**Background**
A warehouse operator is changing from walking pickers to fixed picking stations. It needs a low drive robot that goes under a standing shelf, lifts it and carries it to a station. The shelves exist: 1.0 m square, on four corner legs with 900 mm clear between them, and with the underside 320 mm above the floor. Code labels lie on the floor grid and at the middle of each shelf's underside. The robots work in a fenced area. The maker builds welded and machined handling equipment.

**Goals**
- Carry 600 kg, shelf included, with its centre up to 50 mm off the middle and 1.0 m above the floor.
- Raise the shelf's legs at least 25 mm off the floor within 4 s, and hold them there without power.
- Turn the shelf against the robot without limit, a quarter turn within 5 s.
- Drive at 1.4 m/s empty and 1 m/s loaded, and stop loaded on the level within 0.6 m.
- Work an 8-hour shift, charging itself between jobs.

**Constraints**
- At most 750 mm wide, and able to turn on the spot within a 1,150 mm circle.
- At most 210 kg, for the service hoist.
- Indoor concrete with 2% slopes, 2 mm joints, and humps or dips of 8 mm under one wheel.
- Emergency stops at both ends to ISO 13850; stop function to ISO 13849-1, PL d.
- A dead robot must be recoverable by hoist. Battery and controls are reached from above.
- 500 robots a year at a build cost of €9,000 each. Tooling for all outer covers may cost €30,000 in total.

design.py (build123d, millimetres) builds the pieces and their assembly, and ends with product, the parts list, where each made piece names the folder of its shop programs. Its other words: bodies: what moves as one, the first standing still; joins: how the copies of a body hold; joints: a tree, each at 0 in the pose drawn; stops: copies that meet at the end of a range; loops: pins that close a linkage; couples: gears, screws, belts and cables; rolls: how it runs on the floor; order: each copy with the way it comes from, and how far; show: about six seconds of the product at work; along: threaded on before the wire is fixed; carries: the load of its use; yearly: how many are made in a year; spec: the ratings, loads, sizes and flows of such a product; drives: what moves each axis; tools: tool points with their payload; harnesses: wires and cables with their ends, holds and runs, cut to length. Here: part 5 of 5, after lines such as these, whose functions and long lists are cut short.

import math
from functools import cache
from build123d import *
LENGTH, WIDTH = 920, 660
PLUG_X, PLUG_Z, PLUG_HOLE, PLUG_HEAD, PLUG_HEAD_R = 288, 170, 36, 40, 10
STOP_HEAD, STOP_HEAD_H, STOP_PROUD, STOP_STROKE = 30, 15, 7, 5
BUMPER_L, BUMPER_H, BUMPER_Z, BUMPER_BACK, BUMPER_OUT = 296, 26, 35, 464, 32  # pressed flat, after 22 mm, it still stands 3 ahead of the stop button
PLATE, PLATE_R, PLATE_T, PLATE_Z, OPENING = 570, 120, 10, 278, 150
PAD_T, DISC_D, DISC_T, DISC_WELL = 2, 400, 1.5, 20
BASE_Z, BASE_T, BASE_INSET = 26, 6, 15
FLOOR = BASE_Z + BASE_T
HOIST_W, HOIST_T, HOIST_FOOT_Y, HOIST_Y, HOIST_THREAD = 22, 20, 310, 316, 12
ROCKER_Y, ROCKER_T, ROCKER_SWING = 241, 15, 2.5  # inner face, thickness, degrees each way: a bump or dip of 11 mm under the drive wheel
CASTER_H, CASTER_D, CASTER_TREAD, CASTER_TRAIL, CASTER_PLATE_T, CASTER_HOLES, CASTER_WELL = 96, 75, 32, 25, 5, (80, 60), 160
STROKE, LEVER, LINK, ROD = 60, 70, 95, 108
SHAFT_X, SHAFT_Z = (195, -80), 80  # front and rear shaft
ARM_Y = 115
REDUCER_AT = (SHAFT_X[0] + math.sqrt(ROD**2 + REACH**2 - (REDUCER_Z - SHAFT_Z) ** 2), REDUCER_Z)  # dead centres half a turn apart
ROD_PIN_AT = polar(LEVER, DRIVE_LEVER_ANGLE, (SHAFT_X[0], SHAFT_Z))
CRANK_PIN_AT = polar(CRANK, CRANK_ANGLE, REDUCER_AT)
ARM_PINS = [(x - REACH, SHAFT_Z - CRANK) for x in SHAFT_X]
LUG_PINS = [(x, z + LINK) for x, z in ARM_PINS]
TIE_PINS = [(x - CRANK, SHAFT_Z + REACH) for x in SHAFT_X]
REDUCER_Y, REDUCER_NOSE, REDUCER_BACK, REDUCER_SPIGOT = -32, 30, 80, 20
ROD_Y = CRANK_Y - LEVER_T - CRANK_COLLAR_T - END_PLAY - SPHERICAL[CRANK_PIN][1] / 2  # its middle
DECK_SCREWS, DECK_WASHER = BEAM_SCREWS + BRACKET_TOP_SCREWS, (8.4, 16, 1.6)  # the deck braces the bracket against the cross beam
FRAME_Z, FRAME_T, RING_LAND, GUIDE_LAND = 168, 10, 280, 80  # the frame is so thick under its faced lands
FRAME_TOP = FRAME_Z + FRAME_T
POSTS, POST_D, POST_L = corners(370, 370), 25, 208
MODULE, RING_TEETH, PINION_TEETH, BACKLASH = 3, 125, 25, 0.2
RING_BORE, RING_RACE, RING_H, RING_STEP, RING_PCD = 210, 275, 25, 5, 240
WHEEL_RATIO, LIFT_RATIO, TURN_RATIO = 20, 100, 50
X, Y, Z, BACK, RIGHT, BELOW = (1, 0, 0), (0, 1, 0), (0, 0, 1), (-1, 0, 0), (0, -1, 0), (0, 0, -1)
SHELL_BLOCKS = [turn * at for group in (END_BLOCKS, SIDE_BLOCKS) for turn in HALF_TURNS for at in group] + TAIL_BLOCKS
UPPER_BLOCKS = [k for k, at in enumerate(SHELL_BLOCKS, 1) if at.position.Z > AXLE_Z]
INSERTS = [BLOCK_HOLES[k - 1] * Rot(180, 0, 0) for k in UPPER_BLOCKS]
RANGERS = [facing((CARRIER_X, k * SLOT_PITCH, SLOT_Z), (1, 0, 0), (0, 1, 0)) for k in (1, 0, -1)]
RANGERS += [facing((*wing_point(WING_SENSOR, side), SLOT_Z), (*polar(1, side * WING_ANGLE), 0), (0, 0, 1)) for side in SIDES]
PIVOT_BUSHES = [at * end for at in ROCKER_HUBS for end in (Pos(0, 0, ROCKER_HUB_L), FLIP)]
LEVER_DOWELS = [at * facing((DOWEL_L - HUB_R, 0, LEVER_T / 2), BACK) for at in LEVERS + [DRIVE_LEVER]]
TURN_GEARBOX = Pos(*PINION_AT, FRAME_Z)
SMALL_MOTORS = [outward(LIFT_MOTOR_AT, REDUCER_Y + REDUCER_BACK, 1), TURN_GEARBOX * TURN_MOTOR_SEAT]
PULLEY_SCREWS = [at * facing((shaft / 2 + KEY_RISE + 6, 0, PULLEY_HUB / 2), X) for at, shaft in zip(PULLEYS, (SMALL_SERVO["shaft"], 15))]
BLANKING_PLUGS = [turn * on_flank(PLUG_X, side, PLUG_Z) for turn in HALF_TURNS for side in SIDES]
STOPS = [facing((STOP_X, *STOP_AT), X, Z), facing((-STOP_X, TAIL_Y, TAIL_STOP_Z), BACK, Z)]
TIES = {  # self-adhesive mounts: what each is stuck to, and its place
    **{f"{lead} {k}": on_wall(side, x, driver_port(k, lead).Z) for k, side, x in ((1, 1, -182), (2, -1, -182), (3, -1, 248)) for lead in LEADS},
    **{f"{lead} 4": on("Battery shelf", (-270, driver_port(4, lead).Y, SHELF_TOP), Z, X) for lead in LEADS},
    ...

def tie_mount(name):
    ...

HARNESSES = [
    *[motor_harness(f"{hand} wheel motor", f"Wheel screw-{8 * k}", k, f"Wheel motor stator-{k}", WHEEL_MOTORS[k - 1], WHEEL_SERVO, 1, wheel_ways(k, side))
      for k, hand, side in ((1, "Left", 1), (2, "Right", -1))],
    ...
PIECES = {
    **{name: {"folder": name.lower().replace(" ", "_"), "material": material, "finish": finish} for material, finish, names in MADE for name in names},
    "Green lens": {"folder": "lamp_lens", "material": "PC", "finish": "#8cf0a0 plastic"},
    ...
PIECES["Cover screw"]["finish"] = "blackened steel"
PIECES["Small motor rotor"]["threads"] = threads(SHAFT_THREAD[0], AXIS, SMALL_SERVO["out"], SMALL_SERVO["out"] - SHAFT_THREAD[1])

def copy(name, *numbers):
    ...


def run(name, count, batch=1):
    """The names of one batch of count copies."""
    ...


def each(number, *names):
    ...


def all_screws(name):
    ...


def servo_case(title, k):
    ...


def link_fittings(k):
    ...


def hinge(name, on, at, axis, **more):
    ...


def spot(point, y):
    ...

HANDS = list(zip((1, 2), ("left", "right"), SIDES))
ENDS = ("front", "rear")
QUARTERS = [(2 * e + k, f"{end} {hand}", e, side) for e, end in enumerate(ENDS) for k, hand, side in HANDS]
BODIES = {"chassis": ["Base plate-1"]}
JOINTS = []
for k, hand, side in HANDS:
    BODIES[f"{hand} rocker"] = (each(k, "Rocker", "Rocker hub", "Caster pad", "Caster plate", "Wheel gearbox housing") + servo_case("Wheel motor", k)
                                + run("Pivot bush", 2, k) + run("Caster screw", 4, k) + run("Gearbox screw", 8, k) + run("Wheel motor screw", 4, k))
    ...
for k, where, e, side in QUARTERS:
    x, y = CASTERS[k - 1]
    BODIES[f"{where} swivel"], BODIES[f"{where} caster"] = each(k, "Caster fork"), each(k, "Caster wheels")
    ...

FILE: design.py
BODIES |= {
    "crank": each(1, "Crank", "Lift reducer output", "Rod bearing inner ring", "Crank circlip") + all_screws("Crank screw"),
    "rod": ["Connecting rod-1"] + run("Rod bearing outer ring", 2),
    "reducer input": ["Lift reducer input-1", "Reducer pulley-1", "Pulley set screw-2"],
    "lift rotor": each(1, "Small motor rotor", "Motor pulley", "Pulley set screw", "Hand drive screw"),
    "front shaft": (each(1, "Lift shaft", "Crank pin", "Crank pin washer", "Crank pin screw") + each(2, "Rod bearing inner ring", "Crank circlip") + each(7, "Lever", "Lever dowel")
                    + run("Lever", 3) + run("Lever dowel", 3) + run("Eye bush", 3) + copy("Shaft bearing inner ring", 1, 3)),
    "rear shaft": ["Lift shaft-2"] + run("Lever", 3, 2) + run("Lever dowel", 3, 2) + run("Eye bush", 3, 2) + copy("Shaft bearing inner ring", 2, 4),
    "tie": run("Tie rod", 2) + link_fittings(5),
    "lift": (each(1, "Lift frame", "Limit flag", "Slewing inner ring", "Turn gearbox housing", "Camera tray") + run("Frame lug", 4) + copy("Eye bush", 7, 8, 9, 10)
             + run("Ball bush", 4) + servo_case("Small motor", 2) + run("Small motor screw", 4, 2) + run("Dowel", 2) + run("Tray standoff", 3)
             + each(2, "Code camera", "Camera light") + run("Camera screw", 4, 2) + ["Proximity switch-3", tie_mount("shelf 1")] + run("Switch nut", 2, 3)
             + [name for kind in ("Ball bush", "Flag", "Turn gearbox", "Ring", "Tray") for name in all_screws(f"{kind} screw")]),
    "turntable": (each(1, "Slewing gear ring", "Column", "Lift plate", "Plate pad", "Centre disc", "Home target") + copy("Dowel", 3, 4, 5, 6)
                  + all_screws("Column screw") + all_screws("Plate screw")),
    "pinion": each(1, "Pinion", "Turn gearbox output", "Pinion washer", "Pinion screw"),
    "turn rotor": ["Small motor rotor-2", "Turn gearbox input-1"],
    **{f"{end} stop button": each(k, "Stop button head") for k, end in enumerate(ENDS, 1)},
}
JOINTS += [
    hinge("crank", "chassis", spot(REDUCER_AT, REDUCER_Y), RIGHT, range=[0, 180]),
    hinge("reducer input", "chassis", spot(REDUCER_AT, REDUCER_Y + 60), RIGHT),
    hinge("lift rotor", "chassis", SMALL_MOTORS[0].position, RIGHT),
    hinge("rod", "crank", spot(CRANK_PIN_AT, ROD_Y), Y),
    *[hinge(f"{end} shaft", "chassis", (x, 0, SHAFT_Z), Y) for end, x in zip(ENDS, SHAFT_X)],
    hinge("tie", "front shaft", spot(TIE_PINS[0], 0), Y),
    *[hinge(f"{where} link", f"{ENDS[e]} shaft", spot(ARM_PINS[e], side * ARM_Y), Y) for k, where, e, side in QUARTERS],
    {"name": "lift", "type": "slide", "on": "chassis", "moves": "lift", "at": [*POSTS[0], FRAME_Z], "axis": Z, "range": [0, STROKE]},
    hinge("turntable", "lift", (0, 0, FRAME_TOP + RING_H / 2), Z),
    hinge("pinion", "lift", TURN_GEARBOX.position, Z),
    hinge("turn rotor", "lift", SMALL_MOTORS[1].position, Y),
    *[{"name": f"{end} stop button", "type": "slide", "on": "chassis", "moves": f"{end} stop button", "at": list(at.position), "axis": way, "range": [0, STOP_STROKE]}
      for end, at, way in zip(ENDS, STOPS, (BACK, X))],
]
LOOPS = [
    {"between": ["rod", "front shaft"], "at": spot(ROD_PIN_AT, ROD_Y), "axis": Y},
    {"between": ["tie", "rear shaft"], "at": spot(TIE_PINS[1], 0), "axis": Y},
    *[{"between": [f"{where} link", "lift"], "at": spot(LUG_PINS[e], side * ARM_Y), "axis": Y} for k, where, e, side in QUARTERS],
]
COUPLES = [
    *[{"follows": f"{hand} rotor", "drive": f"{hand} wheel", "ratio": WHEEL_RATIO, "between": each(k, "Wheel gearbox input", "Wheel gearbox output"), "unit": True} for k, hand, _ in HANDS],
    {"follows": "reducer input", "drive": "crank", "ratio": -LIFT_RATIO, "between": each(1, "Lift reducer input", "Lift reducer output"), "unit": True},
    {"follows": "lift rotor", "drive": "reducer input", "between": each(1, "Motor pulley", "Reducer pulley"), "belt": "Lift belt-1"},
    {"follows": "pinion", "drive": "turntable", "ratio": -RING_TEETH / PINION_TEETH, "between": each(1, "Pinion", "Slewing gear ring")},
    {"follows": "turn rotor", "drive": "pinion", "ratio": TURN_RATIO, "between": each(1, "Turn gearbox input", "Turn gearbox output"), "unit": True},
]

SKINS = {  # the blocks that each shell carries
    "Front shell-1": [1, 2, 3, 4, 5, 6],
    "Rear shell-1": [7, 8, 9, 10, 11, 12, 21, 22],
    "Side cover-1": [13, 14, 15, 16],
    "Side cover-2": [17, 18, 19, 20],
}
WALLS, BULKHEADS = ["Left wall-1", "Right wall-1"], ["Front bulkhead-1", "Rear bulkhead-1"]
ON_BASE = run("Cheek pad", 6) + run("Datum pad", 2)
CHEEKS = ["Left cheek-1", "Right cheek-1"]
PIN_LINKS, LOOSE_LINKS = copy("Lift link", 1, 3, 5, 7) + ["Tie rod-1"], copy("Lift link", 2, 4, 6, 8) + ["Tie rod-2"]
LENSES = ["Green lens-1", "Smoked lens-1", "Smoked lens-2"]


def joined(how, firsts, seconds):
    """Each first copy to its second, or all to one."""
    return [[a, b, how] for a, b in zip(firsts, [seconds] * len(firsts) if isinstance(seconds, str) else seconds)]


JOINS = [
    # MAG fillet welds in fixtures, after which the lift shafts are straightened; the beads are not drawn
    *joined("weld", WALLS + BULKHEADS + ON_BASE + run("Rocker pad", 2), "Base plate-1"),
    *[join for wall in WALLS for join in joined("weld", BULKHEADS + ["Battery shelf-1", "Cross beam-1"], wall)],
    ["Cross beam-1", "Front bulkhead-1", "weld"],
    ["Battery shelf-1", "Rear bulkhead-1", "weld"],
    *joined("weld", run("Rocker pad", 2), WALLS),
    *joined("weld", run("Hoist post", 2), "Battery shelf-1"),
    *joined("weld", run("Hoist block", 2), "Cross beam-1"),
    *joined("weld", run("Rocker hub", 2) + run("Caster pad", 2), 2 * run("Rocker", 2)),
    *joined("weld", copy("Lever", 1, 2, 3, 7), "Lift shaft-1"),
    *joined("weld", run("Lever", 3, 2), "Lift shaft-2"),
    *joined("weld", run("Frame lug", 4), "Lift frame-1"),
    # wrapped bushes and m6 dowels are sold oversize for an H7 seat, and are drawn as fitted
    *joined("press", run("Pivot bush", 4), copy("Rocker hub", 1, 1, 2, 2)),
    *joined("press", run("Eye bush", 10), run("Lever", 6) + run("Frame lug", 4)),
    *joined("press", run("Rod bearing outer ring", 2), "Connecting rod-1"),
    *joined("press", run("Shaft bearing outer ring", 4), sorted(2 * CHEEKS)),
    *joined("press", run("Guide post", 4), 2 * CHEEKS),
    *joined("press", run("Lever dowel", 7), run("Lever", 7)),
    *joined("press", run("Pad dowel", 2), run("Datum pad", 2)),
    *joined("press", run("Skirt peg", 4), "Base plate-1"),
    ["Crank pin-1", "Lever-7", "press"],
    *[join for k, link in enumerate(PIN_LINKS, 1) for join in joined("press", run("Link pin", 2, k), link)],
    *joined("glue", run("Tyre", 2), run("Wheel hub", 2)),  # a tyre moulder casts the tread on the primed hub
    *joined("press", run("Dowel", 6), 2 * ["Lift frame-1"] + 2 * ["Slewing gear ring-1"] + 2 * ["Lift plate-1"]),
    *joined("press", run("Clinch standoff", 3), "Panel carrier-1"),  # the sheet flows into their undercut
    *joined("press", run("Insert", len(INSERTS)), copy("Shell block", *UPPER_BLOCKS)),  # knurled, and melted in
    *joined("snap", run("Link circlip", 10) + run("Crank circlip", 2), run("Link pin", 10) + each(1, "Crank", "Crank pin")),
    *joined("snap", run("Blanking plug", 4), 2 * ["Front shell-1"] + 2 * ["Rear shell-1"]),
    *joined("snap", run("Grommet", 7), sorted(3 * WALLS) + ["Deck-1"]),
    *joined("snap", run("Bumper", 2), run("Bumper rail", 2)),
    # solvent cement on ABS and polycarbonate, transfer tape on metal
    *[join for skin, blocks in SKINS.items() for join in joined("glue", copy("Shell block", *blocks), skin)],
    *joined("glue", LENSES + ["Panel carrier-1"], "Front panel-1"),
    *joined("glue", run("Tie mount", len(TIES)), [host for host, _ in TIES.values()]),
    ["Strap pad-1", "Battery strap-1", "glue"],
    *joined("glue", ["Plate pad-1", "Centre disc-1"], "Lift plate-1"),
]


# ======== Order of assembly


def put(names, way=None, travel=40):
    step = {"put": [names] if isinstance(names, str) else names}
    return step | {"from": list(way), "travel": travel} if way else step


def led(names, *moves):
    """Several straight moves, from its place outward."""
    return put(names) | {"path": [list(move) for move in moves]}


def group(name, steps, way, travel):
    return [{"group": name, "steps": steps}, put(f"@{name}", way, travel)]


def normal(place):
    return tuple(place.z_axis.direction)


def mounts(*hosts):
    """The tie mounts on these copies, one step for each side that they go on from."""
    sides = {}
    for name, (host, at) in TIES.items():
        if host in hosts:
            sides.setdefault(tuple(round(v) for v in normal(at)), []).append(tie_mount(name))
    return [put(names, way, 150 if way[2] > 0 else 20) for way, names in sides.items()]


def drive_unit(k, hand, side):
    """The rocker slides on its axle as the motor goes in through the wall's window."""
    out, inward = (0, side, 0), (0, -side, 0)
    bushes = [put(f"Pivot bush-{j}", normal(PIVOT_BUSHES[j - 1])) for j in (2 * k - 1, 2 * k)]
    return [
        {"group": f"{hand} drive unit", "steps": [
            put(f"Rocker-{k}"), put(f"Rocker hub-{k}", out, 50), put(f"Caster pad-{k}", BELOW), *bushes,
            put(each(k, "Wheel gearbox housing", "Wheel gearbox input", "Wheel gearbox output"), inward, 70), put(run("Gearbox screw", 8, k), out),
            put(servo_case("Wheel motor", k) + each(k, "Wheel motor rotor"), inward, 50), put(run("Wheel motor screw", 4, k), inward, 160),
        ]},
        put(f"@{hand} drive unit", out, 300), put(f"Axle cap-{k}", out), put(f"Axle cap screw-{k}", out),
        *group(f"{hand} wheel", [put(f"Wheel hub-{k}"), put(f"Tyre-{k}", out, 60)], out, 70),
        put(run("Wheel screw", 8, k), out), put(f"{hand.title()} mudguard-1", out, 110), put(run("Mudguard screw", 4, k), Z, 250),
    ]


def cheek(k, hand, side):
    bearings = [put(each(j, "Shaft bearing outer ring", "Shaft bearing inner ring"), (0, -side, 0)) for j in (2 * k - 1, 2 * k)]
    return {"group": f"{hand} cheek", "steps": [put(CHEEKS[k - 1]), *bearings, put(copy("Guide post", k, k + 2), Z, 70)]}


def lift_shaft(k, levers, more=()):
    """The levers go on from the right, one after another, and are dowelled and welded. The shaft then goes into the right cheek."""
    steps = [put(f"Lift shaft-{k}"), *[put(name, RIGHT, 300) for name in copy("Lever", *levers)]]
    steps += [put(f"Lever dowel-{j}", normal(LEVER_DOWELS[j - 1]), 20) for j in levers]
    return group(f"lift shaft {k}", [*steps, put(run("Eye bush", 3, k), RIGHT, 20), *more], Y, 30)


def link_pair(k, side, way):
    """Fitted like a chain's joining link: from this side the link with both pins, from the other the loose link and the circlips."""
    pinned = {"group": f"link {k}", "steps": [put(PIN_LINKS[k - 1]), put(run("Link pin", 2, k), (0, side, 0)), put(run("Link shim", 2, k), (0, -side, 0))]}
    loose = (run("Link shim", 2, k + 5), LOOSE_LINKS[k - 1], run("Link circlip", 2, k))
    return [pinned, led(f"@link {k}", (0, 40 * side, 0), way), *[led(names, (0, -11 * side, 0), way) for names in loose]]


def tail(k, hand, side, controls):
    steps = [put(f"{hand.title()} tail bracket-1"), put(f"Range sensor-{5 + k}", X), put(run("Sensor screw", 2, 5 + k), X), *controls]
    return [*group(f"{hand} tail", steps, BACK, 80), put(run("Tail screw", 2, k), (0, side, 0))]


def stop_button(k, out, inward):
    return [put(each(k, "Stop button body", "Stop button head"), out, 60), put(f"Stop button nut-{k}", inward), put(f"Stop button contacts-{k}", inward)]


def skin(name, plugs, move, **more):
    steps = [put(name)]
    for k in SKINS[name]:
        block, inward = f"Shell block-{k}", tuple(SHELL_BLOCKS[k - 1].x_axis.direction)
        if k in UPPER_BLOCKS:
            steps += group(f"shell block {k}", [put(block), put(f"Insert-{UPPER_BLOCKS.index(k) + 1}", Z, 15)], inward, 40)
        else:
            steps.append(put(block, inward))
    steps += [put(f"Blanking plug-{k}", normal(BLANKING_PLUGS[k - 1]), 20) for k in plugs]
    return [{"group": name.lower(), "steps": steps}, led(f"@{name.lower()}", move) | more]


ORDER = [
    put("Base plate-1"), put(BULKHEADS, Z), put("Cross beam-1", Z), put("Battery shelf-1", BACK), put("Left wall-1", Y), put("Right wall-1", RIGHT),
    put(ON_BASE + run("Hoist post", 2), Z, 250), put(run("Hoist block", 2), X), *[put(f"Rocker pad-{k}", (0, side, 0), 100) for k, _, side in HANDS],
    put(run("Pad dowel", 2) + run("Skirt peg", 4) + run("Rubber buffer", 4), Z),
    *[put(f"{name}-{k}", (0, way * side, 0)) for k, _, side in HANDS for name, way in (("Rocker axle", 1), ("Axle washer", -1), ("Axle bolt", -1))],

    *group("lift drive", [
        put("Reducer bracket-1"), put(each(1, "Lift reducer housing", "Lift reducer input", "Lift reducer output"), Y, 50), put(all_screws("Reducer screw"), Y, 120),
        put("Crank-1", RIGHT, 30), put(all_screws("Crank screw"), RIGHT, 60),
        put("Motor plate-1", Y, 50), put(all_screws("Motor plate screw"), Y),
        put(servo_case("Small motor", 1) + ["Small motor rotor-1"], RIGHT, 160), put(run("Small motor screw", 4), RIGHT, 160), put(run("Motor nut", 4), Y),
        *group("belt", [put("Reducer pulley-1"), put("Motor pulley-1", Y), {"put": ["Lift belt-1"], "in_place": "wound"}], Y, 40),
        *[put(f"Pulley set screw-{k + 1}", normal(at), 15) for k, at in enumerate(PULLEY_SCREWS)],
        put("Hand drive screw-1", Y),
    ], X, 220),
    put("Bracket shim-1", RIGHT, 60), put(all_screws("Bulkhead screw"), BACK),  # shimmed to a gauge that stands on the lift's dowels
    put(run("Grommet", 3), Y), put(run("Grommet", 3, 2), RIGHT), *mounts("Base plate-1", "Battery shelf-1", *WALLS, *BULKHEADS),
    *[led(f"Servo driver-{k}", (0, 10 * side, 0), (-220, 0, 0)) for k, _, side in HANDS], put("Safety controller-1", Y, 100), put(run("Driver screw", 2) + run("Unit screw", 2), Y),
    put(["Servo driver-3", "Contactor-1"], RIGHT, 100), put(copy("Driver screw", 3, 4, 5, 6, 9, 10), RIGHT),
    put(["Servo driver-4", "Contactor-2"], Z, 180), led("Brake chopper-1", (0, 0, 15), (0, -100, 0)), put(copy("Driver screw", 7, 8, 11, 12), Z, 180), put(run("Unit screw", 2, 2), Z),
    put(run("Board standoff", 10)[4:], RIGHT), put("Power board-1", RIGHT, 100), put(run("Board screw", 10)[4:], RIGHT),
    *group("floor camera", [put("Camera bridge-1"), put(each(1, "Code camera", "Camera light"), BELOW, 100), put(run("Camera screw", 4), Z)], Z, 250),
    put(all_screws("Bridge screw"), Z), put("Speaker-1", Z), put(all_screws("Speaker screw"), Z),
    *[step for k in (1, 2) for step in group(f"limit switch {k}", [put(f"Proximity switch-{k}"), put(f"Switch nut-{k}", RIGHT)], Y, 40)], put(run("Switch nut", 2, 2), RIGHT, 30),
    # the lift is built on the bench as one unit, and lowered on the datum pads' dowels
    *group("lift", [
        cheek(*HANDS[1]), put("@right cheek"),
        *lift_shaft(1, (1, 3, 7, 2), [put("Crank pin-1", RIGHT, 20), put("Crank pin washer-1", Y, 20), put("Crank pin screw-1", Y, 20)]), *lift_shaft(2, (4, 6, 5)),
        cheek(*HANDS[0]), put("@left cheek", Y, 30),
        *group("lift frame", [
            put("Lift frame-1"), put(run("Frame lug", 4), BELOW), put(copy("Eye bush", 7, 8, 9, 10), RIGHT, 20), put(run("Ball bush", 4), Z, 70), put(all_screws("Ball bush screw"), Z),
            put("Limit flag-1", BELOW), put(all_screws("Flag screw"), BELOW), *mounts("Lift frame-1"),
        ], Z, 140),
        *[step for k, _, _, side in QUARTERS for step in link_pair(k, -side, (0, 0, -150))], *link_pair(5, 1, (400, 0, 0)),
        *group("turn drive", [
            put(each(1, "Turn gearbox housing", "Turn gearbox input", "Turn gearbox output")),
            put(servo_case("Small motor", 2) + ["Small motor rotor-2"], Y, 50), put(run("Small motor screw", 4, 2), Y, 160),
        ], BELOW, 60),
        put(all_screws("Turn gearbox screw"), Z), put(run("Dowel", 2), Z),
        # the gear ring lies on the press's anvil as it takes its dowels
        *group("slewing ring", [put(["Slewing gear ring-1", "Slewing inner ring-1"]), put(run("Dowel", 2, 2), Z)], Z, 40), put(all_screws("Ring screw"), Z),
        put("Pinion-1", Z), put("Pinion washer-1", Z), put("Pinion screw-1", Z), put(run("Tray standoff", 3), Z),
    ], Z, 260),
    put(all_screws("Cheek screw"), Z, 240),
    {"group": "rod", "steps": [put("Connecting rod-1"), *[put(each(k, "Rod bearing outer ring", "Rod bearing inner ring"), RIGHT) for k in (1, 2)]]},
    led("@rod", (0, -22, 0), (200, 0, -54)), led(run("Crank circlip", 2), (0, -10, 0), (32, 0, 0), (0, 0, 180)),
    *[step for hand in HANDS for step in drive_unit(*hand)], *mounts("Right mudguard-1"),
    # the chassis is tilted on its stand once, for all screws that go in from below
    put(all_screws("Bracket screw"), BELOW), *[put(each(k, "Caster plate", "Caster fork", "Caster wheels"), BELOW, 100) for k in (1, 2, 3, 4)],
    *[put(run("Caster screw", 2, 2 * k - 1), BELOW, 100) for k in (1, 2, 3, 4)],
    # each caster is swivelled half a turn for its rear screws
    *[put(run("Caster screw", 2, 2 * k), BELOW, 100) | {"aside": {f"Caster wheels-{k}": [2 * CASTER_TRAIL, 0, 0]}} for k in (1, 2, 3, 4)],
    *group("shelf camera", [
        put("Camera tray-1"), put(each(2, "Code camera", "Camera light"), BELOW), put(run("Camera screw", 4, 2), Z),
        *group("home switch", [put("Proximity switch-3"), put("Switch nut-5", BELOW)], BELOW, 50), put("Switch nut-6", Z),
    ], Z, 100),
    put(all_screws("Tray screw"), Z),
    *[step for k, way in ((1, X), (2, BACK)) for step in group(f"bumper {k}", [put(f"Bumper rail-{k}"), put(f"Bumper-{k}", way)], way, 60)], put(all_screws("Rail screw"), Z),
    *group("deck", [
        put("Deck-1"), put("Grommet-7", Z),
        *group("panel", [
            put("Panel carrier-1"), put(run("Clinch standoff", 3), X), put("Front panel-1", X), put(LENSES, Z),
            *[put(names, tuple(-v for v in normal(at))) for k, at in enumerate(RANGERS, 1) for names in (f"Range sensor-{k}", run("Sensor screw", 2, k))],
            put(run("Red button", 2) + ["Power button-1"], X), put(run("Button nut", 3), BACK), put("Lamp board-1", BACK), put(copy("Board screw", 11, 12, 13), BACK),
        ], X, 60),
        put(all_screws("Carrier screw"), BACK), put(run("Cover post", 3), Z, 110), put(all_screws("Cover post screw"), BELOW),
        put("Stop bracket-1", Z, 110), put(all_screws("Stop bracket screw"), Z),
        *stop_button(1, X, BACK),
        put(["Computer-1", "Aerial-1"], Z, 110), put("Converter-1", Z, 110), put(all_screws("Deck unit screw"), Z), *mounts("Deck-1", "Panel carrier-1", "Computer-1"),
        put(run("Board standoff", 4), Z), put("Control board-1", Z, 110), put(run("Board screw", 4), Z),
    ], Z, 180),
    put(run("Deck washer", len(DECK_SCREWS)), Z), put(all_screws("Deck screw"), Z),
    put("Dock socket-1", BACK, 80), put(all_screws("Dock screw"), Z),
    *tail(*HANDS[0], [put("Key switch-1", BACK), put("Button nut-4", X), *stop_button(2, BACK, X)]),
    *tail(*HANDS[1], [put("Main breaker-1", X), put(all_screws("Breaker screw"), BACK)]),
    put("Battery-1", Z, 180),  # from above, as it is changed
    *group("strap", [put("Battery strap-1"), put("Strap pad-1", BELOW, 20)], BACK, 200), put(all_screws("Strap screw"), Z),
    put("Column-1", Z, 100), put(all_screws("Column screw"), Z, 90),
    *skin("Front shell-1", (1, 2), (260, 0, 0)), *skin("Rear shell-1", (3, 4), (-260, 0, 0)), put(all_screws("Skirt screw"), Z, 260),
    # a side cover is hooked round the base plate's edge, and swung up on its pegs
    *[step for k, _, side in HANDS
      for step in skin(f"Side cover-{k}", (), (0, 80 * side, 0), turn={"at": [0, side * (WIDTH / 2 - BASE_INSET), FLOOR], "axis": X, "angle": -20 * side})],
    put(run("Top cover", 2), Z), put(all_screws("Cover screw"), Z),
    *group("plate", [put("Lift plate-1"), put(run("Dowel", 2, 3), BELOW), put("Home target-1", BELOW), put(["Plate pad-1", "Centre disc-1"], Z)], Z, 60), put(all_screws("Plate screw"), Z),
]

PAYLOAD_KG = 600
PLATE_TOP = PLATE_Z + PLATE_T + PAD_T

product = {
    "name": "Shelf-lifting warehouse drive robot",
    "yearly": 500,
    "pieces": PIECES,
    "bodies": BODIES,
    "joins": JOINS,
    "joints": JOINTS,
    "loops": LOOPS,
    "couples": COUPLES,
    "stops": [{"joint": f"{hand} rocker", "at": way * ROCKER_SWING, "between": [f"Rocker-{k}", f"Rubber buffer-{buffer}"]} for k, hand, _ in HANDS for way, buffer in ((-1, k), (1, k + 2))],
    "rolls": {"along": X, "wheels": [[f"{hand} wheel", f"Tyre-{k}"] for k, hand, _ in HANDS] + [[f"{where} caster", f"Caster wheels-{k}"] for k, where, _, _ in QUARTERS]},
    "drives": [
        # 2.4 N m x 20 x 0.85, and twice that at the driver's peak current; 790 kg at 0.5 m/s2 up a 2% slope asks 35 N m, a 2 mm step at a creep 48,
        # and the laden tyres slip at 77. Laden, it runs at 1 m/s and ramps at 0.5 m/s2 at most, and the brakes stop it at 1.2 m/s2 with all wheels down.
        *[{"joint": f"{hand} wheel", "by": each(k, "Wheel motor stator", "Wheel motor rotor"), "rated": 41, "peak": 82, "speed": 900, "brake": True} for k, hand, _ in HANDS],
        # The motor gives 1.27 N m x 300 x 0.75 = 286 N m, so the reducer's ratings hold, and the driver limits the peak.
        # At the worst point of a stroke, 600 kg asks 206 N m, and 260 N m with friction.
        {"joint": "crank", "by": each(1, "Small motor stator", "Small motor rotor"), "rated": 277, "peak": 550, "speed": 60, "brake": True},
        # the gearbox's 30 N m x 5 x 0.95; a full shelf asks 70 N m
        {"joint": "turntable", "by": each(2, "Small motor stator", "Small motor rotor"), "rated": 140, "peak": 280, "speed": 72, "brake": True},
    ],
    "tools": [{"on": "Lift plate-1", "at": [0, 0, PLATE_TOP], "payload_kg": PAYLOAD_KG}],
    "carries": [{"on": ["Lift plate-1"], "newtons": round(PAYLOAD_KG * 9.81)}],
    "harnesses": HARNESSES,
    "order": ORDER,
    "show": [
        {"move": {"roll": 500}, "seconds": 1.2},
        {"light": True, "seconds": 0.2},
        {"move": {"crank": 180}, "seconds": 1.5},
        {"move": {"turntable": 90}, "seconds": 1.3},
        {"move": {"roll": 1000}, "seconds": 1.2},
        {"move": {"crank": 0}, "seconds": 1.5},
    ],
    "spec": {
        "size": [LENGTH + 2 * BUMPER_OUT, WIDTH, PLATE_TOP], "grams": 175000, "volts": 48, "run_hours": 8,
        "loads": [
            *[{"on": on, "newtons": 250, "way": way, "at": list(at.position)} for on, way, at in zip(("Stop bracket-1", "Left tail bracket-1"), (BACK, X), STOPS)],
            # two legs of a 45 degree sling carry the robot
            *[{"on": on, "newtons": 1320, "way": [0, -1, 1], "at": [x, HOIST_Y, PLUG_Z]} for on, x in (("Hoist block-1", PLUG_X), ("Hoist post-1", -PLUG_X))],
        ],
    },
}
